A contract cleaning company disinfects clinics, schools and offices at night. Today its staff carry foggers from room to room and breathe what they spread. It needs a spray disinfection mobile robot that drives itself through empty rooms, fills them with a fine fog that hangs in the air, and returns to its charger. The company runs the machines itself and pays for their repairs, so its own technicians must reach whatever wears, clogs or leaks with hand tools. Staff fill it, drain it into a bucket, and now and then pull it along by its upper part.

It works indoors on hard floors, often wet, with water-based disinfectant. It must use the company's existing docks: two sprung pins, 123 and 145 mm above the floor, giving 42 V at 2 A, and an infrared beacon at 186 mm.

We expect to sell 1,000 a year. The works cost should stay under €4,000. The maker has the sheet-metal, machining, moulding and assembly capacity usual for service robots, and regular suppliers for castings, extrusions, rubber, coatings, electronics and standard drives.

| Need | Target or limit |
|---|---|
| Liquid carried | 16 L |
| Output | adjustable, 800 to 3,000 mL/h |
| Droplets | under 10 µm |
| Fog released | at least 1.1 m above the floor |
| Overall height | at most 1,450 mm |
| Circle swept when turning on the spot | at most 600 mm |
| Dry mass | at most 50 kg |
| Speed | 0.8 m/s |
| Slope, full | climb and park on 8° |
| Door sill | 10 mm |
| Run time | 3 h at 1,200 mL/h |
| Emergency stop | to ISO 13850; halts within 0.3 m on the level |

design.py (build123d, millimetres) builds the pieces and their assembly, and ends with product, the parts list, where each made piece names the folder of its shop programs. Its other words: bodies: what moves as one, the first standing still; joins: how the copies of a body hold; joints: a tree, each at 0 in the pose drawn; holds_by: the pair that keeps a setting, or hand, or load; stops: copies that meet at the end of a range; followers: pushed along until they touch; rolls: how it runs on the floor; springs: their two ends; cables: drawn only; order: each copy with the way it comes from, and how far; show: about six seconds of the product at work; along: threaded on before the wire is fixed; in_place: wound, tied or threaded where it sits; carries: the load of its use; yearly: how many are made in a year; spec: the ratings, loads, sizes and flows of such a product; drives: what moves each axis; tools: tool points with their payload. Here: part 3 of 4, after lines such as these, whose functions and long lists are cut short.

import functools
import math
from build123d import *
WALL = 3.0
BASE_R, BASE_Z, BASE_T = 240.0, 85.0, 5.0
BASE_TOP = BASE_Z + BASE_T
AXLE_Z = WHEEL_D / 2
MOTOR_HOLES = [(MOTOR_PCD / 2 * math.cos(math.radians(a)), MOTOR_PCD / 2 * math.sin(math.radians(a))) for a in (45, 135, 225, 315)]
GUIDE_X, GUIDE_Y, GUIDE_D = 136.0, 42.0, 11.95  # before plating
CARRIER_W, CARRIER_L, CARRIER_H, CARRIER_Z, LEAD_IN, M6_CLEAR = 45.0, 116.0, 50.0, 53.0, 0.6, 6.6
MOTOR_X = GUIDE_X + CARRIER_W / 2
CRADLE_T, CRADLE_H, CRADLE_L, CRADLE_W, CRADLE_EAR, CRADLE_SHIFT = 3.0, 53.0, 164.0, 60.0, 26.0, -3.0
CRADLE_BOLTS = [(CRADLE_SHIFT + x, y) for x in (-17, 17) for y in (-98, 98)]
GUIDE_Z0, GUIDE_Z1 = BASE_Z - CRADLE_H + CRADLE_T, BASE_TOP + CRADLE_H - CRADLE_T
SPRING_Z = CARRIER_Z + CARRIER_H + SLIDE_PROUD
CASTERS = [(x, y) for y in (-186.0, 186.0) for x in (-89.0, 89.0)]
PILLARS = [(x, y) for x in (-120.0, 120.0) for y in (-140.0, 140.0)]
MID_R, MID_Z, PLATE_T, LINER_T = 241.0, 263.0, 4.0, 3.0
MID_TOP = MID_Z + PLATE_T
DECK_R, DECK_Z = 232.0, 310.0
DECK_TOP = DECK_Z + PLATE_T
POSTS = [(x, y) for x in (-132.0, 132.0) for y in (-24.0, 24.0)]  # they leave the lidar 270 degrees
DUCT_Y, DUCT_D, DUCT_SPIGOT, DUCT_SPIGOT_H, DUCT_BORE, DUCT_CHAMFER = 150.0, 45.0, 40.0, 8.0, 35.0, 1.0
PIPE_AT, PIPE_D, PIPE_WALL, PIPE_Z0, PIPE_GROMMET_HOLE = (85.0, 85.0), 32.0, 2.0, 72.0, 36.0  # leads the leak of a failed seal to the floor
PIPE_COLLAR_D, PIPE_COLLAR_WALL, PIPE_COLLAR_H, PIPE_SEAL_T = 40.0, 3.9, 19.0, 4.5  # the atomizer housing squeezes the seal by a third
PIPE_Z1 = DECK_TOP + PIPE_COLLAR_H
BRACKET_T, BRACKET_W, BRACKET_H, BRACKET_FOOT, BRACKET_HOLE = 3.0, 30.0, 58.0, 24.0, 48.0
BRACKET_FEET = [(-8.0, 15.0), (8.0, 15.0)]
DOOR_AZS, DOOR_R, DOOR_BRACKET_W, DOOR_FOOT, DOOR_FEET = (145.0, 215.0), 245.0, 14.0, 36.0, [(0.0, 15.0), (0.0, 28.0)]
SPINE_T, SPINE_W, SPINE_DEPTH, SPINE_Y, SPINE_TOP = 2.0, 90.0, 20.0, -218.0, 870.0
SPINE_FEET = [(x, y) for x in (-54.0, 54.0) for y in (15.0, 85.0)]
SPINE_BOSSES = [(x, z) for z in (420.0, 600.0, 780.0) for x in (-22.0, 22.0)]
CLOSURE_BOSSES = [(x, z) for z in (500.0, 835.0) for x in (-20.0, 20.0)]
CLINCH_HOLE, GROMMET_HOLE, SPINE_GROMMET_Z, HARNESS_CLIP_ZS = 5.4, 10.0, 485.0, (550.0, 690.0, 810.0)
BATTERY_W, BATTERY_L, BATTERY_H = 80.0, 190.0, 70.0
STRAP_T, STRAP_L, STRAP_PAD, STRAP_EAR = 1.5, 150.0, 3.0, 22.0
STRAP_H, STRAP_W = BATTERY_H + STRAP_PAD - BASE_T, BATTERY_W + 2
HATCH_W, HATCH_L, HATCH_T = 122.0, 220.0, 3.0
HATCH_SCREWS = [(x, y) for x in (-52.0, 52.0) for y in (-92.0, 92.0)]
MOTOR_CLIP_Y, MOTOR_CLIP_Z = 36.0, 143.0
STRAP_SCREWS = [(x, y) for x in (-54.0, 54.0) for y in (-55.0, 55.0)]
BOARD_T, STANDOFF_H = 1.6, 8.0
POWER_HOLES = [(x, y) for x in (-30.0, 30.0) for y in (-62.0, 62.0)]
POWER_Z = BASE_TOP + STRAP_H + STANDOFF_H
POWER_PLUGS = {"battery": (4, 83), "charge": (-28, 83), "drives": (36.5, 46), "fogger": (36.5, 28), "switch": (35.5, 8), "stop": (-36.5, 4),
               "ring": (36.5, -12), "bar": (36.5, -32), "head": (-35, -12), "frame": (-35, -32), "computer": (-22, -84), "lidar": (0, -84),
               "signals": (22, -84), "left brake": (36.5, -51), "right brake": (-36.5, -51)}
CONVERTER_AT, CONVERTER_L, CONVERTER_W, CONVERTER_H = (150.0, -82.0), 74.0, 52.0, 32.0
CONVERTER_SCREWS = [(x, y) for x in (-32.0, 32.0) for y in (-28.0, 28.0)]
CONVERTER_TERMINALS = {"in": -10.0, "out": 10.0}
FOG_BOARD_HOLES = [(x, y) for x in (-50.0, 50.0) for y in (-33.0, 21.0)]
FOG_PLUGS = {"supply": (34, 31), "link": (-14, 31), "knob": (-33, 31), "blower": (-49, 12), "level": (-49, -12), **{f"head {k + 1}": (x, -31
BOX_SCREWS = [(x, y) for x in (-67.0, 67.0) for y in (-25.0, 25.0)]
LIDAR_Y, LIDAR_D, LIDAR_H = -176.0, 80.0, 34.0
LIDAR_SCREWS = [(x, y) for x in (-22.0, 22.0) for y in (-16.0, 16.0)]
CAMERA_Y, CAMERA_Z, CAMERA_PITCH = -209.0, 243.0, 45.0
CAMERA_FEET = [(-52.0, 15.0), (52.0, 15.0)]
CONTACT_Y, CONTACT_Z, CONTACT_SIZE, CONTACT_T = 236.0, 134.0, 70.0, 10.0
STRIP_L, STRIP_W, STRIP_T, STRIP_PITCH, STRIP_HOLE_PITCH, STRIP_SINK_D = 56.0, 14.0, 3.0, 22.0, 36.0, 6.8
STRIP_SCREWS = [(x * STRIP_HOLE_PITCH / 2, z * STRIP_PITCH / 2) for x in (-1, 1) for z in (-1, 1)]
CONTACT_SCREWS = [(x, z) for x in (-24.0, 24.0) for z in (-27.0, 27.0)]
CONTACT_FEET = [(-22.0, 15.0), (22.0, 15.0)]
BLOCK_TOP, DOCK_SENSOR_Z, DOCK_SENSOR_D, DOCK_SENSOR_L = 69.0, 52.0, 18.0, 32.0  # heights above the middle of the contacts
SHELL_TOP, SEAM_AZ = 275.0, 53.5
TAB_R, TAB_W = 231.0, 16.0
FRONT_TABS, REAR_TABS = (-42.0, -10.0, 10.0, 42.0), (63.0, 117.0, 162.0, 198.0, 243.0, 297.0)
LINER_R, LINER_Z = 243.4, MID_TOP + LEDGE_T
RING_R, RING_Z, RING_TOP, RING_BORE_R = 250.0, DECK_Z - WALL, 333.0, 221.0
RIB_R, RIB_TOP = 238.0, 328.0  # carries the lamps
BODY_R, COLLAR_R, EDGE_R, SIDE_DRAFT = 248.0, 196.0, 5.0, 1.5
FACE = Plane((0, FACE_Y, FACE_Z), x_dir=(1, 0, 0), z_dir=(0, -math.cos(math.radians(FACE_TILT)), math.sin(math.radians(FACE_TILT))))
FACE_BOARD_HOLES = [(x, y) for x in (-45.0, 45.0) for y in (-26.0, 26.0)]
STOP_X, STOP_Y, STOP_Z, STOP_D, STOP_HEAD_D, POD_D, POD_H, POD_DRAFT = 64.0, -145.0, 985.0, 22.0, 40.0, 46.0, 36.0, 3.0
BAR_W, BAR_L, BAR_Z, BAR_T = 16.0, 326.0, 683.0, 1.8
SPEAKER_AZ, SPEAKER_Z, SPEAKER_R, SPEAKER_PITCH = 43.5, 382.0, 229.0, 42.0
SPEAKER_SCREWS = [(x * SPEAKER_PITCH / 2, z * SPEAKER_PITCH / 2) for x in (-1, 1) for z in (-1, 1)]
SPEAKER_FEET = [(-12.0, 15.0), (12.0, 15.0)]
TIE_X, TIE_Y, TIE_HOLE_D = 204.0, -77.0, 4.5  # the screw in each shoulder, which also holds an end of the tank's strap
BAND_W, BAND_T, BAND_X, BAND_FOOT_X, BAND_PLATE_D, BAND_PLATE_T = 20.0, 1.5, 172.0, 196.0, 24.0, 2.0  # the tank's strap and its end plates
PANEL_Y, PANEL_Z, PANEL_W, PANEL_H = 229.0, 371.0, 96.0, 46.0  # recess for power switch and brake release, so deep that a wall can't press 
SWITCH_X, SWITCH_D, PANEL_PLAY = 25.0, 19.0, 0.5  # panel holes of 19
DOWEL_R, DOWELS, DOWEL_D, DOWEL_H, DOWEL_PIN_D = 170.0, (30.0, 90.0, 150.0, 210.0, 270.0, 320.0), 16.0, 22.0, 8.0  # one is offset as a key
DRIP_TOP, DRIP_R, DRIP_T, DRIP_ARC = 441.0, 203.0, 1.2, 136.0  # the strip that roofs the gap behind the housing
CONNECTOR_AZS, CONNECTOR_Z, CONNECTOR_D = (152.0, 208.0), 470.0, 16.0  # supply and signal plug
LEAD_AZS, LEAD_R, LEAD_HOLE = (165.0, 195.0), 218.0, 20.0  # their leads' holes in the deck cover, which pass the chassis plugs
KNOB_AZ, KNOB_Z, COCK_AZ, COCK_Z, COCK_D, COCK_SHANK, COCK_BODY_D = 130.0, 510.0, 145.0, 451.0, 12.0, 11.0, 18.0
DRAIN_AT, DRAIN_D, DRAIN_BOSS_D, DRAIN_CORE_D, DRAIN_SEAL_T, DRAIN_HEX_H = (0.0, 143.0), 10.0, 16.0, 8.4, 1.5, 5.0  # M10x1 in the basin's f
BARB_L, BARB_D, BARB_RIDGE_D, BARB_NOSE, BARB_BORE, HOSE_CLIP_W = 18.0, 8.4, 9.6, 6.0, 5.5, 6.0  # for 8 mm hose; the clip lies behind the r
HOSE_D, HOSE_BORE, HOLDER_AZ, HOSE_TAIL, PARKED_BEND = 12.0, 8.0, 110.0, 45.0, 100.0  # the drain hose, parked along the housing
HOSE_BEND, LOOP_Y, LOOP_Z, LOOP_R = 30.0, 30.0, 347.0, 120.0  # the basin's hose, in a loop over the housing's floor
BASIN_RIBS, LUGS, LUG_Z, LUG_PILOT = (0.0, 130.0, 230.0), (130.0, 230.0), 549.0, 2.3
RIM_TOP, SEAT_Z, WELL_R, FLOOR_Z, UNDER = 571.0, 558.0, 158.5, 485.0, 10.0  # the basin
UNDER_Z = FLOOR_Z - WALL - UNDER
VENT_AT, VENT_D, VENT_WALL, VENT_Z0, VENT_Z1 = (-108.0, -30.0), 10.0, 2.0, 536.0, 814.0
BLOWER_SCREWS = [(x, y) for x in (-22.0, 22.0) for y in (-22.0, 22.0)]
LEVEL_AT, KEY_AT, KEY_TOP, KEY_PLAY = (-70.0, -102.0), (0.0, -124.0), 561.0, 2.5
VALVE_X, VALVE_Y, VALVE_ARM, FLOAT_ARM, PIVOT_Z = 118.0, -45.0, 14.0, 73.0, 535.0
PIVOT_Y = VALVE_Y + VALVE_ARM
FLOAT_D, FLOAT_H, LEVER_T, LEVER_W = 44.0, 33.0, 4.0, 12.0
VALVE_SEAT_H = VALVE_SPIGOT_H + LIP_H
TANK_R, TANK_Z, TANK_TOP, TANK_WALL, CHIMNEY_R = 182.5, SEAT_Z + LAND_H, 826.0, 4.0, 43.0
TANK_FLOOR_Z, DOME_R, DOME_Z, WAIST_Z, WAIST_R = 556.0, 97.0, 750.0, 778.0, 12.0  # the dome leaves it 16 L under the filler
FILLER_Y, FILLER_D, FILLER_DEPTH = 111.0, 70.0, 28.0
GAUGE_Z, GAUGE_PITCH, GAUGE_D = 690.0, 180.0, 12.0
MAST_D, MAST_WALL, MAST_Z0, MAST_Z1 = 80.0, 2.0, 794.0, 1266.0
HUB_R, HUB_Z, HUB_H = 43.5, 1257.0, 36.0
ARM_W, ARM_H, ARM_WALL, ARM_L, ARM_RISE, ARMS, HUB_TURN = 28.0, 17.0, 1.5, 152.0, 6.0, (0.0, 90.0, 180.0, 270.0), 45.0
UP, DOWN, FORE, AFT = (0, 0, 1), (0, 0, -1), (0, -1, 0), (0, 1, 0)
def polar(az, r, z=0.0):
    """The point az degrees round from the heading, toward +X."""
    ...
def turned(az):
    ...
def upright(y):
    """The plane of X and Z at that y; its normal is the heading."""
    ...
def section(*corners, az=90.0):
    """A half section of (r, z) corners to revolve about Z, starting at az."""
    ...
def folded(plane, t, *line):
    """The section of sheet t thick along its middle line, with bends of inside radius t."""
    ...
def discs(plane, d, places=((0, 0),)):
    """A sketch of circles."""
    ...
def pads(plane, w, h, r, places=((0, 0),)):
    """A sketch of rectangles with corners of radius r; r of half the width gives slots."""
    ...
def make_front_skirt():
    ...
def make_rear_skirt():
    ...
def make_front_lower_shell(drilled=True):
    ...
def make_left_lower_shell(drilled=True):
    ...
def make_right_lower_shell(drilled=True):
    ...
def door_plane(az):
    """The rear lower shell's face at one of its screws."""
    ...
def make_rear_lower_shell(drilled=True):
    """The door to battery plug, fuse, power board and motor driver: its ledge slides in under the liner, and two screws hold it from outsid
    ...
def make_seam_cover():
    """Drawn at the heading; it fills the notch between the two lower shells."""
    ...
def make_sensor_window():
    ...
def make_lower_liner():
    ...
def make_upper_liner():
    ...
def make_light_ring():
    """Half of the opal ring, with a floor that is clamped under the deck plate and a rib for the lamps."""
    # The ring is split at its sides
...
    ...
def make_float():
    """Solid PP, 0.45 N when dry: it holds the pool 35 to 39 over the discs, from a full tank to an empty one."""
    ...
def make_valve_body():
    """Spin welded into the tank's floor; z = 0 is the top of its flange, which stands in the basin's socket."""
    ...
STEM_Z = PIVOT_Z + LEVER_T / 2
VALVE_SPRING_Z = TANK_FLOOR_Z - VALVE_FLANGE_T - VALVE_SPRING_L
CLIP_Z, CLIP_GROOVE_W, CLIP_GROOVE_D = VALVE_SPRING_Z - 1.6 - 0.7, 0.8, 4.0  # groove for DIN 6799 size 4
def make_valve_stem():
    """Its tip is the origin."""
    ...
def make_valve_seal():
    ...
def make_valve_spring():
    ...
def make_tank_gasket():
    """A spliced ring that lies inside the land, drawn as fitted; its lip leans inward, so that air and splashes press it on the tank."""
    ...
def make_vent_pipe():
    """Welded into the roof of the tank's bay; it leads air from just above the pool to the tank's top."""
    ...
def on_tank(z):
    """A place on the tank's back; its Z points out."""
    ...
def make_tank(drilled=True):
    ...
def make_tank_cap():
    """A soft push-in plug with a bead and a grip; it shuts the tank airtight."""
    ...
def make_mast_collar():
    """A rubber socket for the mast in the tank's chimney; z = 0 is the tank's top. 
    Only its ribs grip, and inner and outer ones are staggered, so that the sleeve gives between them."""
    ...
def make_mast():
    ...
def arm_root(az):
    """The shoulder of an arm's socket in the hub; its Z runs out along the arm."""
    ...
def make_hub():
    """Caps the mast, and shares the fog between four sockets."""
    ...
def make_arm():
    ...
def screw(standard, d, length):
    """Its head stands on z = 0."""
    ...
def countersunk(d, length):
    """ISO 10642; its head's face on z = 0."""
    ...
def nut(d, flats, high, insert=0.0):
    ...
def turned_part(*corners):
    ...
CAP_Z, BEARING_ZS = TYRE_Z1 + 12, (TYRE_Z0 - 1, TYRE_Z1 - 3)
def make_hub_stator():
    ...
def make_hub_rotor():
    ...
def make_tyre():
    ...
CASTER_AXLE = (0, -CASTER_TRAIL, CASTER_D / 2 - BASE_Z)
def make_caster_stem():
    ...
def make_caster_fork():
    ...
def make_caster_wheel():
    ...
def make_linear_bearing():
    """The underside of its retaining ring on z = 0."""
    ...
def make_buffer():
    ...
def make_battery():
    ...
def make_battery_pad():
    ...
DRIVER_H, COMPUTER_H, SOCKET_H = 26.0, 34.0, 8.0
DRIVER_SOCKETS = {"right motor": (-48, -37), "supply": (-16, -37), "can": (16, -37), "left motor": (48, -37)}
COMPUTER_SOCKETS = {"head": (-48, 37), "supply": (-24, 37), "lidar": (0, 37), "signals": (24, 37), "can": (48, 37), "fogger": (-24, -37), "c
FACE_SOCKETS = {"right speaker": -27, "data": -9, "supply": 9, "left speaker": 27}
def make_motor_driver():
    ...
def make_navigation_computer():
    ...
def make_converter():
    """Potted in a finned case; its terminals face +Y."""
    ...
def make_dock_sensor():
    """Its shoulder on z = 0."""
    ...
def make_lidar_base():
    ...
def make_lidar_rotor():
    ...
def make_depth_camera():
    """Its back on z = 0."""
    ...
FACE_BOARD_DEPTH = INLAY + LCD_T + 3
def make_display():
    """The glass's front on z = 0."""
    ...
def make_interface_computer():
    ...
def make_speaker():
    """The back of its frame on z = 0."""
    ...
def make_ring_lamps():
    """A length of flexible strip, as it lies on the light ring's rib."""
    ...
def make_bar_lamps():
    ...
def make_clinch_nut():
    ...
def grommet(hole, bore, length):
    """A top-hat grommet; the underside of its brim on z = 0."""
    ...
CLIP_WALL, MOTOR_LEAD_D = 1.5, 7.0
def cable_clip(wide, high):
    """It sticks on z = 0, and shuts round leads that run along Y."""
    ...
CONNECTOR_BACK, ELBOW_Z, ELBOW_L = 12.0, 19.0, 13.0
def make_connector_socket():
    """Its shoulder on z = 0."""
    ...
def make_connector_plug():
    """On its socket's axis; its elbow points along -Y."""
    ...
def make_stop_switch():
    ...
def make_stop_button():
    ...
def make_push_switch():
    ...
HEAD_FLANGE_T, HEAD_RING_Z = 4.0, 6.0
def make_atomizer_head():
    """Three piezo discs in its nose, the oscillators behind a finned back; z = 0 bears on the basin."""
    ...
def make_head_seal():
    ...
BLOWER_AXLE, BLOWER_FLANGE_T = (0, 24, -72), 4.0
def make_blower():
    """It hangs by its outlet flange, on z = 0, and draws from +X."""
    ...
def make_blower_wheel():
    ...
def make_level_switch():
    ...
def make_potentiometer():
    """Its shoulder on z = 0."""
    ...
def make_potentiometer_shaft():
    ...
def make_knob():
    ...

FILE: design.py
@functools.cache
def barb():
    """A hose barb; its root on z = 0, its nose along Z."""
    r, ridge = BARB_D / 2, BARB_L - BARB_NOSE
    return turned_part((BARB_BORE / 2, 0), (r, 0), (r, ridge), (BARB_RIDGE_D / 2, ridge), (HOSE_BORE / 2 - 0.3, BARB_L), (BARB_BORE / 2, BARB_L))


def make_drain_barb():
    """Screwed into the basin's floor; its shoulder on z = 0."""
    with BuildPart() as part:
        with BuildSketch():
            RegularPolygon(7.5, 6, major_radius=False)
        extrude(amount=-DRAIN_HEX_H)
        extrude(discs(Plane.XY, DRAIN_D), UNDER + 2)
        extrude(discs(Plane.XY, BARB_BORE), UNDER + 2, both=True, mode=Mode.SUBTRACT)
        add(Pos(0, 0, -DRAIN_HEX_H) * Rot(180, 0, 0) * barb())
    return part.part


# The barbs of the drain cock, from its shoulder: one inside the housing, and one along its wall.
HOSE_OFF = CLIP_WALL + HOSE_D / 2
COCK_INLET, COCK_OUTLET = Pos(0, 0, -COCK_SHANK) * Rot(180, 0, 0), Pos(-COCK_BODY_D / 2 - 1, 0, HOSE_OFF) * Rot(0, -90, 0)


def make_drain_cock():
    """A plug cock through the housing's wall, drawn shut; its shoulder on z = 0. It takes every pull on the drain hose."""
    high, r = 2 * HOSE_OFF, COCK_BODY_D / 2
    with BuildPart() as part:
        revolve(section((BARB_BORE / 2, -COCK_SHANK), (COCK_D / 2, -COCK_SHANK), (COCK_D / 2, 0), (r, 0), (r, high, 1), (5, high), (5, high + 3), (0, high + 3), (0, 2), (BARB_BORE / 2, 2)), Axis.Z)
        extrude(pads(Plane.XY.offset(high + 3), 5, 28, 2.5), 7)
        extrude(discs(Plane(COCK_OUTLET), HOSE_D), -r / 2)
        add([COCK_INLET * barb(), COCK_OUTLET * barb()])
    return part.part


COCK, HOLDER = on_tub(COCK_AZ, COCK_Z), on_tub(HOLDER_AZ, COCK_Z)
DRAIN_BARB = Pos(*DRAIN_AT, UNDER_Z - 0.8 * DRAIN_SEAL_T)
BARBS = [DRAIN_BARB * Pos(0, 0, -DRAIN_HEX_H) * Rot(180, 0, 0), COCK * COCK_INLET, COCK * COCK_OUTLET]


def make_hose_holder():
    """It sticks on z = 0; the hose runs along X, and pulls out through its mouth."""
    with BuildPart() as part:
        extrude(pads(Plane.XY, 12, 18, 2), CLIP_WALL)
        extrude(discs(Plane.YZ, HOSE_D + 2 * CLIP_WALL - 0.4, [(0, HOSE_OFF)]), 5, both=True)
        extrude(discs(Plane.YZ, HOSE_D - 0.4, [(0, HOSE_OFF)]), 5, both=True, mode=Mode.SUBTRACT)
        extrude(pads(Plane.XY.offset(HOSE_OFF), 12, HOSE_D - 3, 0), HOSE_D, mode=Mode.SUBTRACT)
    return part.part


def hose(root, bend, *corners):
    """From a barb's root through corners."""
    with BuildPart() as part:
        with BuildLine():
            FilletPolyline(root.position, *corners, radius=bend)
        with BuildSketch(Plane(root)):
            Circle(HOSE_D / 2)
            Circle(HOSE_BORE / 2, mode=Mode.SUBTRACT)
        sweep()
    return part.part


def make_basin_hose():
    """From the basin's barb to the cock. It is 470 long, so that it stays on while the basin is lifted 350, clear of the housing."""
    (x0, y0), (x1, y1, _) = DRAIN_AT, polar(COCK_AZ, LOOP_R)
    riser = (BARBS[1] * Pos(0, 0, tub_r(COCK_Z) - COCK_SHANK - LOOP_R)).position
    return hose(BARBS[0], HOSE_BEND, (x0, y0, LOOP_Z), (x0, LOOP_Y, LOOP_Z), (x1, LOOP_Y, LOOP_Z), (x1, y1, LOOP_Z), riser, BARBS[1].position)


def make_drain_hose():
    """Behind the cock, and dry when that is shut. Pulled from its holder it hangs over the body's edge into a bucket."""
    corner = (tub_r(COCK_Z) + HOSE_OFF) * math.tan(math.radians(COCK_AZ - HOLDER_AZ) / 2)
    return hose(BARBS[2], PARKED_BEND, (COCK * Pos(-corner, 0, HOSE_OFF)).position, (HOLDER * Pos(-HOSE_TAIL, 0, HOSE_OFF)).position)


def make_drip_strip():
    """Stuck round the back of the housing; its lip lies on the deck cover, and sheds spills over the gap."""
    knee, lip = shoulder_z(COLLAR_R) + 2.5, shoulder_z(DRIP_R) - 0.3
    with BuildPart() as part:
        revolve(section((tub_r(DRIP_TOP), DRIP_TOP), (tub_r(knee), knee), (DRIP_R, lip), (DRIP_R + 0.5, lip + DRIP_T), (tub_r(knee) + DRIP_T, knee + DRIP_T),
                        (tub_r(DRIP_TOP) + DRIP_T, DRIP_TOP), az=180 - DRIP_ARC / 2), Axis.Z, DRIP_ARC)
    return part.part


def make_level_gauge():
    ends = [(0, s * GAUGE_PITCH / 2) for s in (-1, 1)]
    with BuildPart() as part:
        extrude(discs(Plane.XY.offset(-8), GAUGE_D - 3, ends), 10)
        extrude(discs(Plane.XY.offset(-7.2), GAUGE_D - 2, ends), 3, dir=DOWN, taper=15)  # barbs
        extrude(discs(Plane.XY.offset(2), 18, ends), 13)
        extrude(discs(Plane((0, 0, 8), z_dir=AFT), 10), GAUGE_PITCH / 2, both=True)
        extrude(discs(Plane((0, 0, 8), z_dir=AFT), 7), GAUGE_PITCH / 2, both=True, mode=Mode.SUBTRACT)
        extrude(discs(Plane.XY.offset(-11), 6, ends), 23, mode=Mode.SUBTRACT)
    return part.part


def make_tank_strap():
    """Webbing over the tank, with a buckle and two end plates on the shoulders; it holds tank and fogger down."""
    low, top = shoulder_z(BAND_FOOT_X, TIE_Y) + 1.2, TANK_TOP + BAND_T / 2
    with BuildPart() as part:
        extrude(folded(upright(TIE_Y), BAND_T, (-BAND_FOOT_X, low), (-BAND_X, top), (BAND_X, top), (BAND_FOOT_X, low)), BAND_W / 2, both=True)
        extrude(pads(Plane.XY.offset(TANK_TOP + BAND_T), 44, BAND_W + 8, 3, [(100, TIE_Y)]), 9)
        for side in (-1, 1):
            extrude(discs(tie_plane(side), BAND_PLATE_D), BAND_PLATE_T)
            extrude(discs(tie_plane(side), TIE_HOLE_D), BAND_PLATE_T, mode=Mode.SUBTRACT)
    return part.part


def make_valve_clip():
    with BuildPart() as part:
        add(washer(9, 4, 0.7))
        extrude(pads(Plane.XY, 5, 3.4, 0, [(2.5, 0)]), 0.7, mode=Mode.SUBTRACT)
    return part.part


# ---------------------------------------------------------------- Where the copies stand
def on(places, holes, z=0.0, flip=False):
    """Fasteners in these holes of each place, bearing z above it; flip: from underneath."""
    return [place * Pos(*tuple(hole)[:2], z) * Rot(180 * flip, 0, 0) for place in places for hole in holes]


def level(z):
    return [Pos(0, 0, z)]


OUTWARD, BACKWARD = Rot(90, 0, 0), Rot(-90, 0, 0)  # turn Z to -Y, and to +Y
DRIVES = [side * Pos(GUIDE_X, 0, 0) for side in SIDES]
GUIDES = [(0, -GUIDE_Y), (0, GUIDE_Y)]
MOTORS = [side * Location(Plane((MOTOR_X, 0, AXLE_Z), x_dir=(0, 1, 0), z_dir=(1, 0, 0))) for side in SIDES]
CASTER_PLACES = on(level(BASE_Z), CASTERS)
SPEAKERS = [place * Pos(0, 0, SPEAKER_Z - DECK_TOP) * OUTWARD for place in SPEAKER_BRACKETS]
CONTACT_BLOCK = CONTACT_PLACE * Pos(0, 0, CONTACT_Z - BASE_TOP) * OUTWARD
CAMERA = Pos(0, CAMERA_Y, CAMERA_Z) * OUTWARD
LIDAR = Pos(0, LIDAR_Y, MID_TOP)

FACE_BOARD = Location(FACE) * Pos(0, 0, -FACE_BOARD_DEPTH) * Rot(180, 0, 0)
DOCK_SENSOR = CONTACT_BLOCK * Pos(0, DOCK_SENSOR_Z, CONTACT_T)
RELEASE, POWER = (Pos(x, PANEL_Y, PANEL_Z) * BACKWARD for x in (-SWITCH_X, SWITCH_X))
KNOB = on_tub(KNOB_AZ, KNOB_Z, WALL + 0.08)
CONNECTORS = [on_tub(az, CONNECTOR_Z) for az in CONNECTOR_AZS]
PLUGS = [place * turned(a) for place, a in zip(CONNECTORS, (90, -90))]  # their elbows face each other
TIES = [Location(tie_plane(side)) for side in (-1, 1)]
HUB = Pos(0, 0, HUB_Z) * turned(HUB_TURN)

AT = {
    "Caster stem": CASTER_PLACES,
    "Caster wheel": [place * Pos(*CASTER_AXLE) * Rot(0, 90, 0) for place in CASTER_PLACES],
    "Caster nut": on(level(BASE_TOP), CASTERS),
    "Cradle": on(DRIVES, [(0, 0)], BASE_Z) + on(DRIVES, [(0, 0)], BASE_TOP, True),
    "Cradle bolt": on(DRIVES, CRADLE_BOLTS, BASE_TOP + CRADLE_T),
    "Cradle nut": on(DRIVES, CRADLE_BOLTS, BASE_Z - CRADLE_T, True),
    "Guide post": on(DRIVES, GUIDES, GUIDE_Z0),
    "Guide foot screw": on(DRIVES, GUIDES, GUIDE_Z0 - CRADLE_T, True),
    "Guide top screw": on(DRIVES, GUIDES, GUIDE_Z1 + CRADLE_T),
    "Carrier": on(DRIVES, [(0, 0)], CARRIER_Z),
    "Linear bearing": on(DRIVES, GUIDES, CARRIER_Z + CARRIER_H),
    "Suspension spring": on(DRIVES, GUIDES, SPRING_Z),
    "Buffer": on(DRIVES, [(0, 0)], GUIDE_Z1, True),
    "Buffer screw": on(DRIVES, [(0, 0)], GUIDE_Z1 + CRADLE_T),
    "Hub bearing": [motor * Pos(0, 0, z) for motor in MOTORS for z in BEARING_ZS],
    "Motor screw": on(MOTORS, MOTOR_HOLES, -CARRIER_W, True),
    "Skirt screw": on(level(BASE_TOP + WALL), [polar(az, TAB_R) for az in FRONT_TABS + REAR_TABS]),
    "Shell bracket": COVER_BRACKETS + DECK_BRACKETS,
    "Cover bracket screw": on(COVER_BRACKETS, BRACKET_FEET, BRACKET_T),
    "Cover screw": [place * Pos(0, BRACKET_T, BRACKET_HOLE) * BACKWARD for place in COVER_BRACKETS],
    "Door bracket screw": on(DOOR_BRACKETS, DOOR_FEET, BRACKET_T),
    "Door screw": [Location(door_plane(az)) for az in DOOR_AZS],
    "Hatch screw": on(level(BASE_Z - HATCH_T), HATCH_SCREWS, 0, True),
    "Motor lead clip": [Pos(s * (STRAP_W / 2 + STRAP_T), MOTOR_CLIP_Y, MOTOR_CLIP_Z) * Rot(0, s * 90, 0) for s in (1, -1)],
    "Strap screw": on(level(BASE_TOP + STRAP_T), STRAP_SCREWS),
    "Standoff": on(level(BASE_TOP + STRAP_H), POWER_HOLES),
    "Power board screw": on(level(POWER_Z + BOARD_T), POWER_HOLES),
    "Box screw": on(BOX_PLACES, BOX_SCREWS, 2),
    "Charging contact": on([CONTACT_BLOCK], [(0, s * STRIP_PITCH / 2) for s in (-1, 1)], CONTACT_T),
    "Contact screw": on([CONTACT_BLOCK], STRIP_SCREWS, CONTACT_T + STRIP_T),
    "Contact nut": on([CONTACT_BLOCK], STRIP_SCREWS, 0, True),
    "Block screw": on([CONTACT_BLOCK], CONTACT_SCREWS, -BRACKET_T, True),
    "Contact bracket screw": on([CONTACT_PLACE], CONTACT_FEET, BRACKET_T),
    "Pillar": on(level(BASE_TOP), PILLARS),
    "Pillar foot screw": on(level(BASE_Z), PILLARS, 0, True),
    "Pillar top screw": on(level(MID_TOP), PILLARS),
    "Slot post": on(level(MID_TOP), POSTS),
    "Post foot screw": on(level(MID_Z), POSTS, 0, True),
    "Post top screw": on(level(DECK_TOP), POSTS),
    "Lidar screw": on([LIDAR], LIDAR_SCREWS, -PLATE_T, True),
    "Camera screw": on([CAMERA], [(s * CAMERA_PITCH / 2, 0) for s in (-1, 1)], -BRACKET_T, True),
    "Camera bracket screw": on([CAMERA_PLACE], CAMERA_FEET, BRACKET_T),
    "Converter screw": on([CONVERTER_PLACE], CONVERTER_SCREWS, 2),
    "Liner screw": on(level(LINER_Z + LINER_T), LINER_SCREWS),
    "Ring screw": on(level(RING_Z - LINER_T), RING_SCREW_PLACES, 0, True),
    "Dowel": on(level(DECK_TOP), [polar(az, DOWEL_R) for az in DOWELS]),
    "Dowel screw": on(level(DECK_Z), [polar(az, DOWEL_R) for az in DOWELS], 0, True),
    "Deck screw": on(DECK_BRACKETS, BRACKET_FEET, BRACKET_T) + on(SPEAKER_BRACKETS, SPEAKER_FEET, BRACKET_T),
    "Shoulder bracket screw": on(TIE_BRACKETS, BRACKET_FEET, -PLATE_T, True),
    "Spine screw": on([SPINE_PLACE], SPINE_FEET, -PLATE_T, True),
    "Foot nut": on(TIE_BRACKETS, BRACKET_FEET, BRACKET_T) + on([SPINE_PLACE], SPINE_FEET, SPINE_T),
    "Spine nut": [Pos(x, SPINE_Y, z) * OUTWARD for x, z in CLOSURE_BOSSES],
    "Shoulder nut": on(TIES, [(0, 0)], -WALL - BRACKET_T, True),
    "Shoulder screw": on(TIES, [(0, 0)], BAND_PLATE_T),
    "Harness clip": [Pos(0, SPINE_Y + SPINE_T, z) * BACKWARD for z in HARNESS_CLIP_ZS],
    "Lead grommet": [on_deck_cover(az) for az in LEAD_AZS],
    "Connector nut": on(CONNECTORS, [(0, 0)], -WALL - 0.3, True),
    "Hose clip": on(BARBS, [(0, 0)], (BARB_L - BARB_NOSE - HOSE_CLIP_W) / 2),
    "Speaker screw": on(SPEAKERS, SPEAKER_SCREWS, 2),
    "Interface screw": on([FACE_BOARD], FACE_BOARD_HOLES, BOARD_T),
    "Front shell screw": [Pos(x, SPINE_Y + SPINE_T, z) * BACKWARD for x, z in SPINE_BOSSES] + [place * Pos(0, BRACKET_T, BRACKET_HOLE) * BACKWARD for place in DECK_BRACKETS[:2]],
    "Deck cover screw": [place * Pos(0, BRACKET_T, BRACKET_HOLE) * BACKWARD for place in DECK_BRACKETS[2:]],
    "Closure screw": [Pos(x, y + 2.5, z) * BACKWARD for x, y, z in CLOSURE_CUPS[:4]],
    "Closure top screw": [Pos(x, y + 2.5, z) * BACKWARD for x, y, z in CLOSURE_CUPS[4:]],
    "Fogger board screw": on([FOG_BOARD], FOG_BOARD_HOLES, BOARD_T),
    "Atomizer head": HEAD_PLACES,
    "Head seal": on(HEAD_PLACES, [(0, 0)], HEAD_RING_Z),
    "Head screw": on(HEAD_PLACES, HEAD_SCREWS, -HEAD_FLANGE_T, True),
    "Blower screw": on([BLOWER_PLACE], BLOWER_SCREWS, -BLOWER_FLANGE_T, True),
    "Basin screw": [on_tub(az, LUG_Z) for az in LUGS],
    "Gauge grommet": on([on_tank(GAUGE_Z)], [(0, s * GAUGE_PITCH / 2) for s in (-1, 1)]),
    "Arm": [HUB * arm_root(az) for az in ARMS],
}

if __name__ == "__main__":
    m3x6, m3x8, pan_m3x6 = screw("ISO7380", 3, 6), screw("ISO7380", 3, 8), screw("ISO7045", 3, 6)
    m4x6, m4x8, m4x10, m4x12 = (screw("ISO7380", 4, length) for length in (6, 8, 10, 12))
    m6x10, m6x16, cap_m6x20, cap_m6x55 = screw("ISO7380", 6, 10), screw("ISO7380", 6, 16), screw("ISO4762", 6, 20), screw("ISO4762", 6, 55)
    tapping_small, tapping = screw("TAPPING", 2.9, 9.5), screw("TAPPING", 3.5, 13)
    stem, fork, caster_wheel, cradle, guide_post = make_caster_stem(), make_caster_fork(), make_caster_wheel(), make_cradle(), make_guide_post()
    pad, carrier, slide, spring, buffer = make_stop_pad(), make_carrier(), make_linear_bearing(), make_suspension_spring(), make_buffer()
    stator, rotor, tyre, bearing = make_hub_stator(), make_hub_rotor(), make_tyre(), washer(35, 17, 10)
    bracket, seam_cover, contact, contact_screw = make_shell_bracket(), make_seam_cover(), make_charging_contact(), countersunk(3, 20)
    pillar, slot_post, dowel, ring, ring_lamps = make_pillar(), make_slot_post(), make_dowel(), make_light_ring(), make_ring_lamps()
    speaker_bracket, speaker, shoulder_bracket, head, head_seal, arm = make_speaker_bracket(), make_speaker(), make_shoulder_bracket(), make_atomizer_head(), make_head_seal(), make_arm()
    gauge_grommet, cable_grommet, clinch_nut = grommet(GAUGE_D, 8.7, 7), grommet(GROMMET_HOLE, 6, 4.5), make_clinch_nut()
    motor_clip, harness_clip, hose_clip = cable_clip(MOTOR_LEAD_D, MOTOR_LEAD_D), cable_clip(28, 11), washer(13.6, 11.8, HOSE_CLIP_W)
    socket, plug, connector_nut = make_connector_socket(), make_connector_plug(), nut(CONNECTOR_D, 19, 3)
    lead_grommet, door_bracket, push_switch = grommet(LEAD_HOLE, 6, 4.5), make_door_bracket(), make_push_switch()
    nut_m10, nut_m6, nut_m3, standoff = nut(10, 16, 8.4, 3), nut(6, 10, 5.2, 1.8), nut(3, 5.5, 2.4, 1.6), washer(4.2, 3, STANDOFF_H)
    assembly = Compound(children=[
        Pos(0, 0, BASE_Z) * make_base_plate(),  # Base plate-1
        *[place * stem for place in AT["Caster stem"]],  # Caster stem
        *[place * fork for place in CASTER_PLACES],  # Caster fork
        *[place * caster_wheel for place in AT["Caster wheel"]],  # Caster wheel
        *[place * nut_m10 for place in AT["Caster nut"]],  # Caster nut
        *[place * cradle for place in AT["Cradle"]],  # Cradle
        *[place * cap_m6x20 for place in AT["Cradle bolt"]],  # Cradle bolt
        *[place * nut_m6 for place in AT["Cradle nut"]],  # Cradle nut
        *[place * guide_post for place in AT["Guide post"]],  # Guide post
        *[place * m6x16 for place in AT["Guide foot screw"]],  # Guide foot screw
        *[place * m6x16 for place in AT["Guide top screw"]],  # Guide top screw
        *[place * pad for place in AT["Guide post"]],  # Stop pad
        *[place * carrier for place in AT["Carrier"]],  # Carrier
        *[place * slide for place in AT["Linear bearing"]],  # Linear bearing
        *[place * spring for place in AT["Suspension spring"]],  # Suspension spring
        *[place * buffer for place in AT["Buffer"]],  # Buffer
        *[place * m6x10 for place in AT["Buffer screw"]],  # Buffer screw
        *[place * stator for place in MOTORS],  # Hub stator
        *[place * rotor for place in MOTORS],  # Hub rotor
        *[place * bearing for place in AT["Hub bearing"]],  # Hub bearing
        *[place * tyre for place in MOTORS],  # Tyre
        *[place * cap_m6x55 for place in AT["Motor screw"]],  # Motor screw
        Location() * make_front_skirt(),  # Front skirt-1
        Location() * make_rear_skirt(),  # Rear skirt-1
        *[place * m4x8 for place in AT["Skirt screw"]],  # Skirt screw
        *[place * bracket for place in AT["Shell bracket"]],  # Shell bracket
        *[place * m4x8 for place in AT["Cover bracket screw"]],  # Cover bracket screw
        *[turned(az) * seam_cover for az in (-SEAM_AZ, SEAM_AZ)],  # Seam cover
        *[place * tapping for place in AT["Cover screw"]],  # Cover screw
        Pos(0, 0, BASE_Z) * make_battery(),  # Battery-1
        Pos(0, 0, BASE_Z + BATTERY_H) * make_battery_pad(),  # Battery pad-1
        Pos(0, 0, BASE_Z - HATCH_T) * make_battery_hatch(),  # Battery hatch-1
        *[place * m4x8 for place in AT["Hatch screw"]],  # Hatch screw
        *[place * motor_clip for place in AT["Motor lead clip"]],  # Motor lead clip
        Pos(0, 0, BASE_TOP) * make_battery_strap(),  # Battery strap-1
        *[place * m4x6 for place in AT["Strap screw"]],  # Strap screw
        *[place * standoff for place in AT["Standoff"]],  # Standoff
        Pos(0, 0, POWER_Z) * make_power_board(),  # Power board-1
        *[place * pan_m3x6 for place in AT["Power board screw"]],  # Power board screw
        BOX_PLACES[0] * make_motor_driver(),  # Motor driver-1
        BOX_PLACES[1] * make_navigation_computer(),  # Navigation computer-1
        *[place * m4x6 for place in AT["Box screw"]],  # Box screw
        CONTACT_PLACE * make_contact_bracket(),  # Contact bracket-1
        CONTACT_BLOCK * make_contact_block(),  # Contact block-1
        *[place * contact for place in AT["Charging contact"]],  # Charging contact
        *[place * contact_screw for place in AT["Contact screw"]],  # Contact screw
        *[place * nut_m3 for place in AT["Contact nut"]],  # Contact nut
        *[place * m4x12 for place in AT["Block screw"]],  # Block screw
        *[place * m4x8 for place in AT["Contact bracket screw"]],  # Contact bracket screw
        DOCK_SENSOR * make_dock_sensor(),  # Dock sensor-1
        DOCK_SENSOR * Pos(0, 0, -CONTACT_T) * Rot(180, 0, 0) * nut(DOCK_SENSOR_D, 24, 4),  # Dock sensor nut-1
        *[place * door_bracket for place in DOOR_BRACKETS],  # Door bracket
        *[place * m4x8 for place in AT["Door bracket screw"]],  # Door bracket screw
        *[place * pillar for place in AT["Pillar"]],  # Pillar
        *[place * m6x16 for place in AT["Pillar foot screw"]],  # Pillar foot screw
        *[place * m6x16 for place in AT["Pillar top screw"]],  # Pillar top screw
        Pos(0, 0, MID_Z) * make_middle_plate(),  # Middle plate-1
        *[place * slot_post for place in AT["Slot post"]],  # Slot post
        *[place * m6x16 for place in AT["Post foot screw"]],  # Post foot screw
        *[place * m6x16 for place in AT["Post top screw"]],  # Post top screw
        Pos(0, DUCT_Y, MID_TOP) * make_cable_post(),  # Cable post-1
        Pos(*PIPE_AT, PIPE_Z0) * make_drain_pipe(),  # Drain pipe-1
        Pos(*PIPE_AT, MID_TOP) * grommet(PIPE_GROMMET_HOLE, PIPE_D - 0.4, 6),  # Pipe grommet-1
        Pos(*PIPE_AT, DECK_TOP) * make_pipe_collar(),  # Pipe collar-1
        Pos(*PIPE_AT, PIPE_Z1) * washer(PIPE_COLLAR_D, PIPE_D - 2 * PIPE_WALL, PIPE_SEAL_T),  # Pipe seal-1
        CONVERTER_PLACE * make_converter(),  # Fogger converter-1
        *[place * m4x6 for place in AT["Converter screw"]],  # Converter screw
        LIDAR * make_lidar_base(),  # Lidar base-1
        LIDAR * make_lidar_rotor(),  # Lidar rotor-1
        *[place * m3x8 for place in AT["Lidar screw"]],  # Lidar screw
        CAMERA_PLACE * make_camera_bracket(),  # Camera bracket-1
        CAMERA * make_depth_camera(),  # Depth camera-1
        *[place * m3x6 for place in AT["Camera screw"]],  # Camera screw
        *[place * m4x8 for place in AT["Camera bracket screw"]],  # Camera bracket screw
        Location() * make_front_lower_shell(),  # Front lower shell-1
        Location() * make_sensor_window(),  # Sensor window-1
        Location() * make_left_lower_shell(),  # Left lower shell-1
        Location() * make_right_lower_shell(),  # Right lower shell-1
        Location() * make_rear_lower_shell(),  # Rear lower shell-1
        *[place * m4x8 for place in AT["Door screw"]],  # Door screw
        Pos(0, 0, LINER_Z) * make_lower_liner(),  # Lower liner-1
        *[place * m4x12 for place in AT["Liner screw"]],  # Liner screw
        Pos(0, 0, DECK_Z) * make_deck_plate(),  # Deck plate-1
        Pos(0, 0, RING_Z - LINER_T) * make_upper_liner(),  # Upper liner-1
        *[half * ring for half in SIDES],  # Light ring
        *[half * ring_lamps for half in SIDES],  # Ring lamps
        *[place * m4x10 for place in AT["Ring screw"]],  # Ring screw
        *[place * dowel for place in AT["Dowel"]],  # Dowel
        *[place * m4x10 for place in AT["Dowel screw"]],  # Dowel screw
        *[place * m4x8 for place in AT["Deck screw"]],  # Deck screw
        *[place * m4x10 for place in AT["Shoulder bracket screw"]],  # Shoulder bracket screw
        *[place * speaker_bracket for place in SPEAKER_BRACKETS],  # Speaker bracket
        *[place * speaker for place in SPEAKERS],  # Speaker
        *[place * m3x6 for place in AT["Speaker screw"]],  # Speaker screw
        SPINE_PLACE * make_spine(),  # Spine-1
        *[place * m4x10 for place in AT["Spine screw"]],  # Spine screw
        *[place * clinch_nut for place in AT["Foot nut"]],  # Foot nut
        *[place * clinch_nut for place in AT["Spine nut"]],  # Spine nut
        *[place * harness_clip for place in AT["Harness clip"]],  # Harness clip
        Pos(0, SPINE_Y + SPINE_T, SPINE_GROMMET_Z) * BACKWARD * cable_grommet,  # Cable grommet-1
        *[place * lead_grommet for place in AT["Lead grommet"]],  # Lead grommet
        Pos(0, SPINE_Y, BAR_Z) * OUTWARD * make_bar_lamps(),  # Bar lamps-1
        Location() * make_front_shell(),  # Front shell-1
        Location() * make_light_bar(),  # Light bar-1
        Location(FACE) * make_display(),  # Display-1
        FACE_BOARD * make_interface_computer(),  # Interface computer-1
        *[place * pan_m3x6 for place in AT["Interface screw"]],  # Interface screw
        *[place * shoulder_bracket for place in TIE_BRACKETS],  # Shoulder bracket
        *[place * clinch_nut for place in AT["Shoulder nut"]],  # Shoulder nut
        *[place * m4x12 for place in AT["Shoulder screw"]],  # Shoulder screw
        *[place * tapping for place in AT["Front shell screw"]],  # Front shell screw
        Location() * make_rear_closure(),  # Rear closure-1
        *[place * m4x8 for place in AT["Closure screw"]],  # Closure screw
        *[place * tapping for place in AT["Closure top screw"]],  # Closure top screw
        Location() * make_deck_cover(),  # Deck cover-1
        *[place * tapping for place in AT["Deck cover screw"]],  # Deck cover screw
        STOP * make_stop_switch(),  # Stop switch-1
        STOP * make_stop_button(),  # Stop button-1
        STOP * Pos(0, 0, -WALL) * Rot(180, 0, 0) * nut(STOP_D, 25, 4),  # Stop switch nut-1
        POWER * push_switch,  # Power switch-1
        POWER * Pos(0, 0, -WALL) * Rot(180, 0, 0) * nut(SWITCH_D, 22, 4),  # Power switch nut-1
        RELEASE * push_switch,  # Brake release switch-1
        RELEASE * Pos(0, 0, -WALL) * Rot(180, 0, 0) * nut(SWITCH_D, 22, 4),  # Release switch nut-1
        Location() * make_atomizer_housing(),  # Atomizer housing-1
        Location() * make_inlet_grille(),  # Inlet grille-1
        Location() * make_drip_strip(),  # Drip strip-1
        CONNECTORS[0] * socket,  # Supply socket-1
        PLUGS[0] * plug,  # Supply plug-1
        CONNECTORS[1] * socket,  # Signal socket-1
        PLUGS[1] * plug,  # Signal plug-1
        *[place * connector_nut for place in AT["Connector nut"]],  # Connector nut
        FOG_BOARD * make_fogger_board(),  # Fogger board-1
        *[place * tapping_small for place in AT["Fogger board screw"]],  # Fogger board screw
        KNOB * make_potentiometer(),  # Potentiometer-1
        KNOB * make_potentiometer_shaft(),  # Potentiometer shaft-1
        on_tub(KNOB_AZ, KNOB_Z) * nut(7, 10, 2),  # Potentiometer nut-1
        KNOB * Pos(0, 0, 6) * make_knob(),  # Knob-1
        COCK * make_drain_cock(),  # Drain cock-1
        COCK * Pos(0, 0, -WALL - 0.25) * Rot(180, 0, 0) * nut(COCK_D, 17, 4),  # Drain cock nut-1
        HOLDER * make_hose_holder(),  # Hose holder-1
        DRAIN_BARB * make_drain_barb(),  # Drain barb-1
        DRAIN_BARB * washer(15, DRAIN_D, DRAIN_SEAL_T),  # Drain seal-1
        Location() * make_basin_hose(),  # Basin hose-1
        Location() * make_drain_hose(),  # Drain hose-1
        *[place * hose_clip for place in AT["Hose clip"]],  # Hose clip
        Location() * make_basin(),  # Basin-1
        *[place * tapping_small for place in AT["Basin screw"]],  # Basin screw
        *[place * head for place in AT["Atomizer head"]],  # Atomizer head
        *[place * head_seal for place in AT["Head seal"]],  # Head seal
        *[place * tapping for place in AT["Head screw"]],  # Head screw
        BLOWER_PLACE * make_blower(),  # Blower-1
        BLOWER_PLACE * Pos(*BLOWER_AXLE) * Rot(0, 90, 0) * make_blower_wheel(),  # Blower wheel-1
        *[place * tapping for place in AT["Blower screw"]],  # Blower screw
        Pos(*LEVEL_AT, FLOOR_Z) * washer(18, 8, 1.5),  # Level switch seal-1
        Pos(*LEVEL_AT, FLOOR_Z + 1.2) * make_level_switch(),  # Level switch-1
        Pos(*LEVEL_AT, FLOOR_Z - WALL) * Rot(180, 0, 0) * nut(8, 13, 4),  # Level switch nut-1
        Pos(0, 0, FLOOR_Z) * make_baffle(),  # Baffle-1
        Pos(VALVE_X, PIVOT_Y, PIVOT_Z) * make_float_lever(),  # Float lever-1
        Pos(VALVE_X, PIVOT_Y + FLOAT_ARM, PIVOT_Z - LEVER_T / 2) * make_float(),  # Float-1
        Pos(VALVE_X, PIVOT_Y + FLOAT_ARM, STEM_Z) * tapping,  # Float screw-1
        Pos(0, 0, SEAT_Z) * make_tank_gasket(),  # Tank gasket-1
        Location() * make_tank(),  # Tank-1
        Pos(*VENT_AT, VENT_Z0) * make_vent_pipe(),  # Vent pipe-1
        Pos(VALVE_X, VALVE_Y, TANK_FLOOR_Z) * make_valve_body(),  # Valve body-1
        Pos(VALVE_X, VALVE_Y, STEM_Z) * make_valve_stem(),  # Valve stem-1
        Pos(VALVE_X, VALVE_Y, TANK_FLOOR_Z + VALVE_SEAT_H) * make_valve_seal(),  # Valve seal-1
        Pos(VALVE_X, VALVE_Y, VALVE_SPRING_Z) * make_valve_spring(),  # Valve spring-1
        Pos(VALVE_X, VALVE_Y, CLIP_Z + 0.7) * washer(12, 6.4, 1.6),  # Valve washer-1
        Pos(VALVE_X, VALVE_Y, CLIP_Z) * make_valve_clip(),  # Valve clip-1
        *[place * gauge_grommet for place in AT["Gauge grommet"]],  # Gauge grommet
        on_tank(GAUGE_Z) * make_level_gauge(),  # Level gauge-1
        Pos(0, FILLER_Y, TANK_TOP - FILLER_DEPTH) * make_tank_cap(),  # Tank cap-1
        Location() * make_tank_strap(),  # Tank strap-1
        Pos(0, 0, TANK_TOP) * make_mast_collar(),  # Mast collar-1
        Pos(0, 0, MAST_Z0) * make_mast(),  # Mast-1
        HUB * make_hub(),  # Hub-1
        *[place * arm for place in AT["Arm"]],  # Arm
    ])


# ---------------------------------------------------------------- The product
def each(name, part=0, of=1):
    """The copies of a piece, or one of several equal shares of them."""
    count = len(AT[name]) // of
    return [f"{name}-{part * count + k + 1}" for k in range(count)]

def put(copies, way=None, travel=30):
    step = {"put": [copies] if isinstance(copies, str) else copies}
    return {**step, "from": list(way), "travel": travel} if way else step


def made(name, material, finish, **more):
    return {name: {"folder": name.lower().replace(" ", "_"), "material": material, "finish": finish, **more}}


def bought(what, *names, **more):
    return {name: {"bought": what, **more} for name in names}


def tapped(d, pitch, places, z0, z1, male=False):
    return [{"male": male, "d": d, "pitch": pitch, "from": [x, y, z0], "to": [x, y, z1]} for x, y in places]


def way_of(place, sign=1):
    return [sign * v for v in place.z_axis.direction]


def cable(d, finish, *points, carried=("frame", 0)):
    """A lead through points, each a place or (place, direction); carried names the body that holds its last points, and how many."""
    given = [(Vector(p[0]), Vector(p[1])) if not isinstance(p, Vector) and len(p) == 2 else (Vector(p), None) for p in points]
    through = []
    for k, (spot, way) in enumerate(given):
        if way is None:
            way = (given[k + 1][0] - spot).normalized() + (spot - given[k - 1][0]).normalized()
        through.append([carried[0] if k >= len(given) - carried[1] else "frame", list(spot), list(way.normalized())])
    return {"d": d, "finish": finish, "through": through}


WHITE, GREY, BLACK, CYAN, STEEL = "#f7f7f7 plastic", "#62686c plastic", "#161616 plastic", "#6ff5f0 plastic", "black paint"
PALE, ANODISED = "#d9d9d9 plastic", "#1c1c1e satin"
HUB_MOTOR = "brushless hub motor 6.5 inch, 36 V 62 W, 5 N m rated, 10 N m peak, Hall sensors and 4096-count encoder, spring-applied brake 5 N m (30 to 42 V, 6 W)"
CASTER = "swivel caster 65 mm, M10 stem, 50 kg"
LIDAR_UNIT = "lidar 905 nm, 360 degrees, with brushless motor, 5 V 2 W"
BLOWER = "centrifugal blower with brushless motor, 12 V 6 W, flanged outlet"
STOP_UNIT = "emergency stop switch 22 mm, 40 mm mushroom, twist release, two normally closed contacts, 3 A"
SUPPLY_CONNECTOR, SIGNAL_CONNECTOR = (f"keyed circular connector M16 with elbow plug, {what}" for what in ("2 poles 10 A", "4 poles 3 A"))
POT = "potentiometer 10k with friction, 6 mm knurled shaft"
ORIGIN = [(0, 0)]
NAMES = ("left", "right")
CORNERS = ("front right", "front left", "rear right", "rear left")
X_WAYS = ((1, 0, 0), (-1, 0, 0))
FLOAT_DROP = 9.0


def drive_unit(k):
    """Steps for the drive on side k. The posts go in with the carrier, which sets their pitch within the play of their screws; then springs and bridge."""
    n, name, out, inward = k + 1, NAMES[k], X_WAYS[k], X_WAYS[1 - k]
    two = lambda piece: [f"{piece}-{2 * k + 1}", f"{piece}-{2 * k + 2}"]
    return [
        {"group": f"{name} drive", "steps": [put(f"Carrier-{n}"), put(two("Linear bearing"), UP, 55), put([f"Hub stator-{n}", f"Hub rotor-{n}", f"Tyre-{n}", *two("Hub bearing")], out),
                                             put(each("Motor screw", k, 2), inward, 60), put(two("Guide post"), UP, 80), put(two("Stop pad"), DOWN, 10)]},
        {"group": f"{name} bridge", "steps": [put(f"Cradle-{n + 2}"), put(f"Buffer-{n}", DOWN, 55), put(f"Buffer screw-{n}", UP)]},
        put(f"Cradle-{n}", DOWN, 70), put(f"@{name} drive", UP, 150), put(two("Guide foot screw"), DOWN), put(two("Suspension spring"), UP, 70), put(f"@{name} bridge", UP, 80),
        put(each("Cradle bolt", k, 2), UP), put(each("Cradle nut", k, 2), DOWN), put(two("Guide top screw"), UP)]


def seam_cover_steps(k):
    inward = way_of(AT["Cover screw"][k])
    return [{"group": f"seam cover {k + 1}", "steps": [put(f"Seam cover-{k + 1}"), put(f"Shell bracket-{k + 1}", inward), put(f"Cover screw-{k + 1}", inward)]},
            put(f"@seam cover {k + 1}", UP, 60)]


def speaker_steps(k):
    out = way_of(SPEAKERS[k])
    return [put(f"Speaker-{k + 1}", out), put(each("Speaker screw", k, 2), out, 12)]


def power_plug(name, way=UP):
    return (*POWER_PLUGS[name], POWER_Z + BOARD_T), way


def fog_plug(name, way=DOWN):
    return (FOG_BOARD * Pos(*FOG_PLUGS[name], BOARD_T)).position, way


def driver_socket(name, way=DOWN):
    return (BOX_PLACES[0] * Pos(*DRIVER_SOCKETS[name], DRIVER_H + SOCKET_H)).position, way


def computer_socket(name, way=DOWN):
    return (BOX_PLACES[1] * Pos(*COMPUTER_SOCKETS[name], COMPUTER_H + SOCKET_H)).position, way


def converter_terminal(name, way):
    return (CONVERTER_PLACE * Pos(CONVERTER_TERMINALS[name], CONVERTER_L / 2 + SOCKET_H, CONVERTER_H / 2)).position, way


def over(plug, high):
    """Straight out of a socket, past its plug."""
    return Vector(plug[0]) + Vector(0, 0, high), plug[1]


def leaves(plug, high=14):
    return plug, over(plug, high)


def enters(plug, high=14):
    return over(plug, high), plug


def up_post(x, y):
    """Up the cable post, at that place in its bore."""
    return ((x, DUCT_Y + y, MID_Z - 6), UP), ((x, DUCT_Y + y, DECK_Z - 4), UP)


def under_tub(x):
    """Up the cable post, forward between deck plate and atomizer housing, and up behind the spine."""
    z, lane = DECK_TOP + DOWEL_H / 2, DUCT_Y + 1 - abs(x)
    return (((2 * x, lane, MID_Z - 6), UP), ((2 * x, lane, z - 18), UP), ((2 * x, lane - 18, z), FORE), ((2 * x, 0, z), FORE), ((x, SPINE_Y + 34, z + 1), FORE),
            ((x, SPINE_Y + 11, z + 26), UP))


def up_neck(x, socket):
    """Up between spine and closure, and on to the interface computer."""
    along = FACE.y_dir
    return (((x, SPINE_Y + 11, 470), UP), ((x, SPINE_Y + 11, SPINE_TOP - 10), UP), (FACE.from_local_coords((x, -95, -14.5)), along),
            (FACE.from_local_coords((FACE_SOCKETS[socket], -28.5, -14.5)), along))


def motor_lead(k):
    """Clipped to the battery strap, then in a free loop to the carrier."""
    s, z = X_WAYS[k][0], AXLE_Z
    x = s * (STRAP_W / 2 + STRAP_T + CLIP_WALL + MOTOR_LEAD_D / 2)
    return cable(MOTOR_LEAD_D, BLACK_LEAD, *leaves(driver_socket(f"{NAMES[k]} motor", UP), 6), ((x, 91, 154), FORE), ((x, MOTOR_CLIP_Y + 10, MOTOR_CLIP_Z), FORE),
                 ((x, MOTOR_CLIP_Y - 10, MOTOR_CLIP_Z), FORE), ((s * 66, -12, 122), (s * 0.6, 0, -1)),
                 ((s * (GUIDE_X - CARRIER_W / 2), 0, z), X_WAYS[k]), ((s * (MOTOR_X - 8), 0, z), X_WAYS[k]), carried=(f"{NAMES[k]} carrier", 2))


def brake_lead(k):
    """From the power board, in a free loop beside the motor's lead."""
    s, z = X_WAYS[k][0], AXLE_Z + 6.5
    return cable(3, RED_LEAD, *leaves(power_plug(f"{NAMES[k]} brake")), ((s * 52, -46, 196), X_WAYS[k]), ((s * 76, -14, 132), (s * 0.3, 0.25, -1)),
                 ((s * (GUIDE_X - CARRIER_W / 2), 0, z), X_WAYS[k]), ((s * (MOTOR_X - 8), 0, z), X_WAYS[k]), carried=(f"{NAMES[k]} carrier", 2))


def fogger_leads(k, d, finish, to_post, loop, plug):
    """From the chassis up the post, back under the housing and through the deck cover to a plug; and from its socket to the fogger board, in a loop that lets the basin rise 350, clear of the housing."""
    s, az, hole, connector, z = 1 - 2 * k, LEAD_AZS[k], on_deck_cover(LEAD_AZS[k]), CONNECTORS[k], DECK_TOP + DOWEL_H / 2 + 1
    return [cable(d, finish, *to_post, ((s * 10, DUCT_Y + 6, MID_Z - 6), UP), ((s * 10, DUCT_Y + 6, z - 19), UP), ((s * 12, DUCT_Y + 25, z), (s * 0.3, 1, 0)), (s * 34, 196, 343),
                  (polar(az, 205, 385), UP), ((hole * Pos(0, 0, -3)).position, way_of(hole)), ((hole * Pos(0, 0, 4)).position, way_of(hole)),
                  ((PLUGS[k] * Pos(0, -ELBOW_L, ELBOW_Z)).position, PLUGS[k].y_axis.direction)),
            cable(d, finish, ((connector * Pos(0, 0, -CONNECTOR_BACK)).position, way_of(connector, -1)), *loop, *enters(fog_plug(plug, UP), -40))]


def speaker_lead(k):
    s = 2 * k - 1
    return cable(3, BLACK_LEAD, ((SPEAKERS[k] * Pos(-s * 15, 0, -14)).position, polar(s * (SPEAKER_AZ - 90), 1)), polar(s * 27, 202, 388), polar(s * 13, 198, 416),
                 (s * 18, SPINE_Y + 16, 440), *up_neck(s * 10, f"{NAMES[1 - k]} speaker"))


def head_lead(k):
    end, plug = (HEAD_PLACES[k] * Pos(0, -22, -22)).position, fog_plug(f"head {k + 1}")
    return cable(4, RED_LEAD, *leaves(plug, -45), ((end.X + plug[0].X) / 2, (end.Y + plug[0].Y) / 2, 405), (end - Vector(0, 0, 25), UP), (end, UP))


def switch_lead(name, x, lane):
    z = DECK_TOP + DOWEL_H / 2 + 1
    return cable(4, RED_LEAD, *leaves(power_plug(name)), (x * 1.9, 55, 203), (x * 0.6, DUCT_Y - 17, 205), ((lane, DUCT_Y + 11, MID_Z - 6), UP), ((lane, DUCT_Y + 11, z - 13), UP),
                 ((lane, DUCT_Y + 24, z), AFT), (x * 0.5, 199, z + 5), ((x * 0.85, PANEL_Y - 21, PANEL_Z - SWITCH_D / 2 + 1), UP))


def stop_lead():
    """Both channels: up the post and the spine with the head's leads, then aside to the pod."""
    z, lane = DECK_TOP + DOWEL_H / 2, DUCT_Y - 9
    return cable(4, RED_LEAD, *leaves(power_plug("stop")), (-28, 40, 236), (-6, DUCT_Y - 50, 230), ((4.5, lane, MID_Z - 6), UP), ((4.5, lane, z - 14), UP), ((4.5, lane - 14, z + 1), FORE),
                 ((4.5, 0, z + 1), FORE), ((0, SPINE_Y + 38, z + 5), FORE), ((0, SPINE_Y + 15.5, z + 30), UP), ((0, SPINE_Y + 15.5, SPINE_GROMMET_Z), UP),
                 ((0, SPINE_Y + 11, HARNESS_CLIP_ZS[0] - 20), UP), ((0, SPINE_Y + 11, SPINE_TOP - 10), UP), FACE.from_local_coords((22, -115, -19)), FACE.from_local_coords((44, -74, -16)),
                 ((STOP * Pos(-6, STOP_D / 2 - 2, -25)).position, (0.5, 0.4, 1)))


def ring_leads(k, finish):
    """One pole: over the rib to the rear strip, and a link to the front strip."""
    (x, y, z), _ = power_plug("ring")
    r, pad = RIB_R + 2.6, DECK_Z + 12 - 4 * k
    return [cable(1.5, finish, *leaves(((x, y + 2 * k - 1, z), UP)), (46 + 2 * k, 50, 226), (16 + 2 * k, DUCT_Y - 42 + 2 * k, 244), *up_post(4.5, 2 * k - 1.5), ((30, DUCT_Y - 1.5 + 2 * k, 326), (1, 0, 0)),
                  (85, 164 + 2 * k, 323), polar(140 + 4 * k, 205, 320), polar(118 + 4 * k, 228, 330), polar(108 + 4 * k, 237, 331.5), polar(100 + 4 * k, 242.5, 327), (polar(93, r, pad), FORE)),
            cable(1.5, finish, (polar(91.5, r, pad), FORE), (polar(88.5, r, pad), FORE))]


BLACK_LEAD, RED_LEAD, GREY_LEAD = "black rubber", "red rubber", "grey rubber"

# Rails, all from the power board:
#   37 V, 15 A fuse, from the battery (2 x 2.5 mm2, XT60). The dock charges at 42 V, 2 A through a 5 A fuse and a diode, which keeps the contacts dead.
#   37 V bus, 16.5 A peak, through relays K1 and K2 in series. K1 closes first, on the 47 ohm resistor that bridges K2, and charges the bus with 0.9 A at most;
#     the computer closes K2 once the bus is within 4 V of the battery. It reads the voltage behind each relay, and refuses to start if one has stuck.
#   Drives, 10 A peak, from the bus (2 x 1.5 mm2, XT30): the motor driver, and from it each hub motor (three phases, Hall sensors and encoder in one lead).
#   Fogger, 6.5 A at most, from the bus (2 x 1.5 mm2, XT30) to a 24 V, 10 A converter, so that the dose doesn't fall with the charge.
#   24 V, 7.8 A from that converter (2 x 1.5 mm2, supply plug): the fogger board with its 10 A fuse, and from it four heads at 1.9 A each and, from its own 12 V, the blower at 0.5 A.
#   37 V brakes, behind the 3 A fuse and ahead of the power switch, 0.17 A each, switched by Q2 or by the brake release: a lead to each hub motor.
#   12 V, 3 A converter behind the power switch: navigation computer 1.2 A, interface computer and display 0.7 A, lamps 0.4 A, relay coils 0.09 A.
#   5 V, 3 A converter behind the power switch: lidar 0.4 A.
# On both boards only like pin-outs share a plug: every other lead has its own series, pin count or gender, and fits nowhere else.
# One lead ties the frame to the battery's minus, under a screw of the deck plate.
# The emergency stop has a contact for the coil of K1 and the gate of Q2, and one for the coil of K2; both are 20 A relays for direct current, and either cuts drives and fogger.
# The computers stay on. The brakes close, as they do when the robot is switched off; they stop it in 0.2 m from its top speed of 0.8 m/s, and hold it full on 8 degrees
# (3.6 of 5 N m). Relays and brakes also need the computer's enable, which it gives again only after a start on the screen.
# The brake release opens both brakes from the battery, whatever the state of power switch, stop and computer, and breaks the stop's loop meanwhile: the robot then rolls with 15 N.
# The converters shut down at 31 V, which leaves a flat battery half an hour of release; with a failed one, the charger on the contacts feeds it.
# The navigation computer reaches the driver by CAN, lidar, camera and dock sensor by USB, the interface computer by Ethernet, the fogger board by a serial line,
# and lamps, relays, both channels of the stop and the four voltages by the signal lead. The fogger board reads knob and level switch; the interface computer drives display and speakers.
CABLES = [
    cable(6, RED_LEAD, ((0, BATTERY_L / 2, 136), AFT), ((1, 131, 172), UP), ((2, 131, 189), UP), ((3, 107, 213), FORE), *enters(power_plug("battery", DOWN), 20)),
    *[cable(2.5, finish, ((-STRIP_HOLE_PITCH / 2, CONTACT_Y - 5, CONTACT_Z + s * STRIP_PITCH / 2), FORE), (-26 + 2 * s, 200, 150 + 8 * s), (-28 + 2.5 * s, 103, 197),
            *enters(((POWER_PLUGS["charge"][0] + 2.5 * s, POWER_PLUGS["charge"][1], POWER_Z + BOARD_T), DOWN))) for s, finish in ((1, RED_LEAD), (-1, BLACK_LEAD))],
    cable(6, RED_LEAD, *leaves(power_plug("drives")), ((20, 76, 216), (-0.7, 1, 0)), ((-16, 115, 180), DOWN), driver_socket("supply")),
    motor_lead(0), motor_lead(1), brake_lead(0), brake_lead(1),
    cable(4, GREY_LEAD, *leaves(computer_socket("can", UP)), ((54, -70, 175), AFT), ((54, 60, 175), AFT), (36, 108, 170), driver_socket("can")),
    cable(4, RED_LEAD, *leaves(power_plug("computer")), ((-23, -100, 198), FORE), ((-24, -115, 181), DOWN), computer_socket("supply")),
    cable(5, GREY_LEAD, *leaves(power_plug("signals")), ((23, -100, 198), FORE), ((24, -115, 181), DOWN), computer_socket("signals")),
    cable(3, RED_LEAD, *leaves(power_plug("lidar")), ((3, LIDAR_Y + 24, MID_Z - 12), UP), ((3, LIDAR_Y + 24, MID_TOP), UP)),
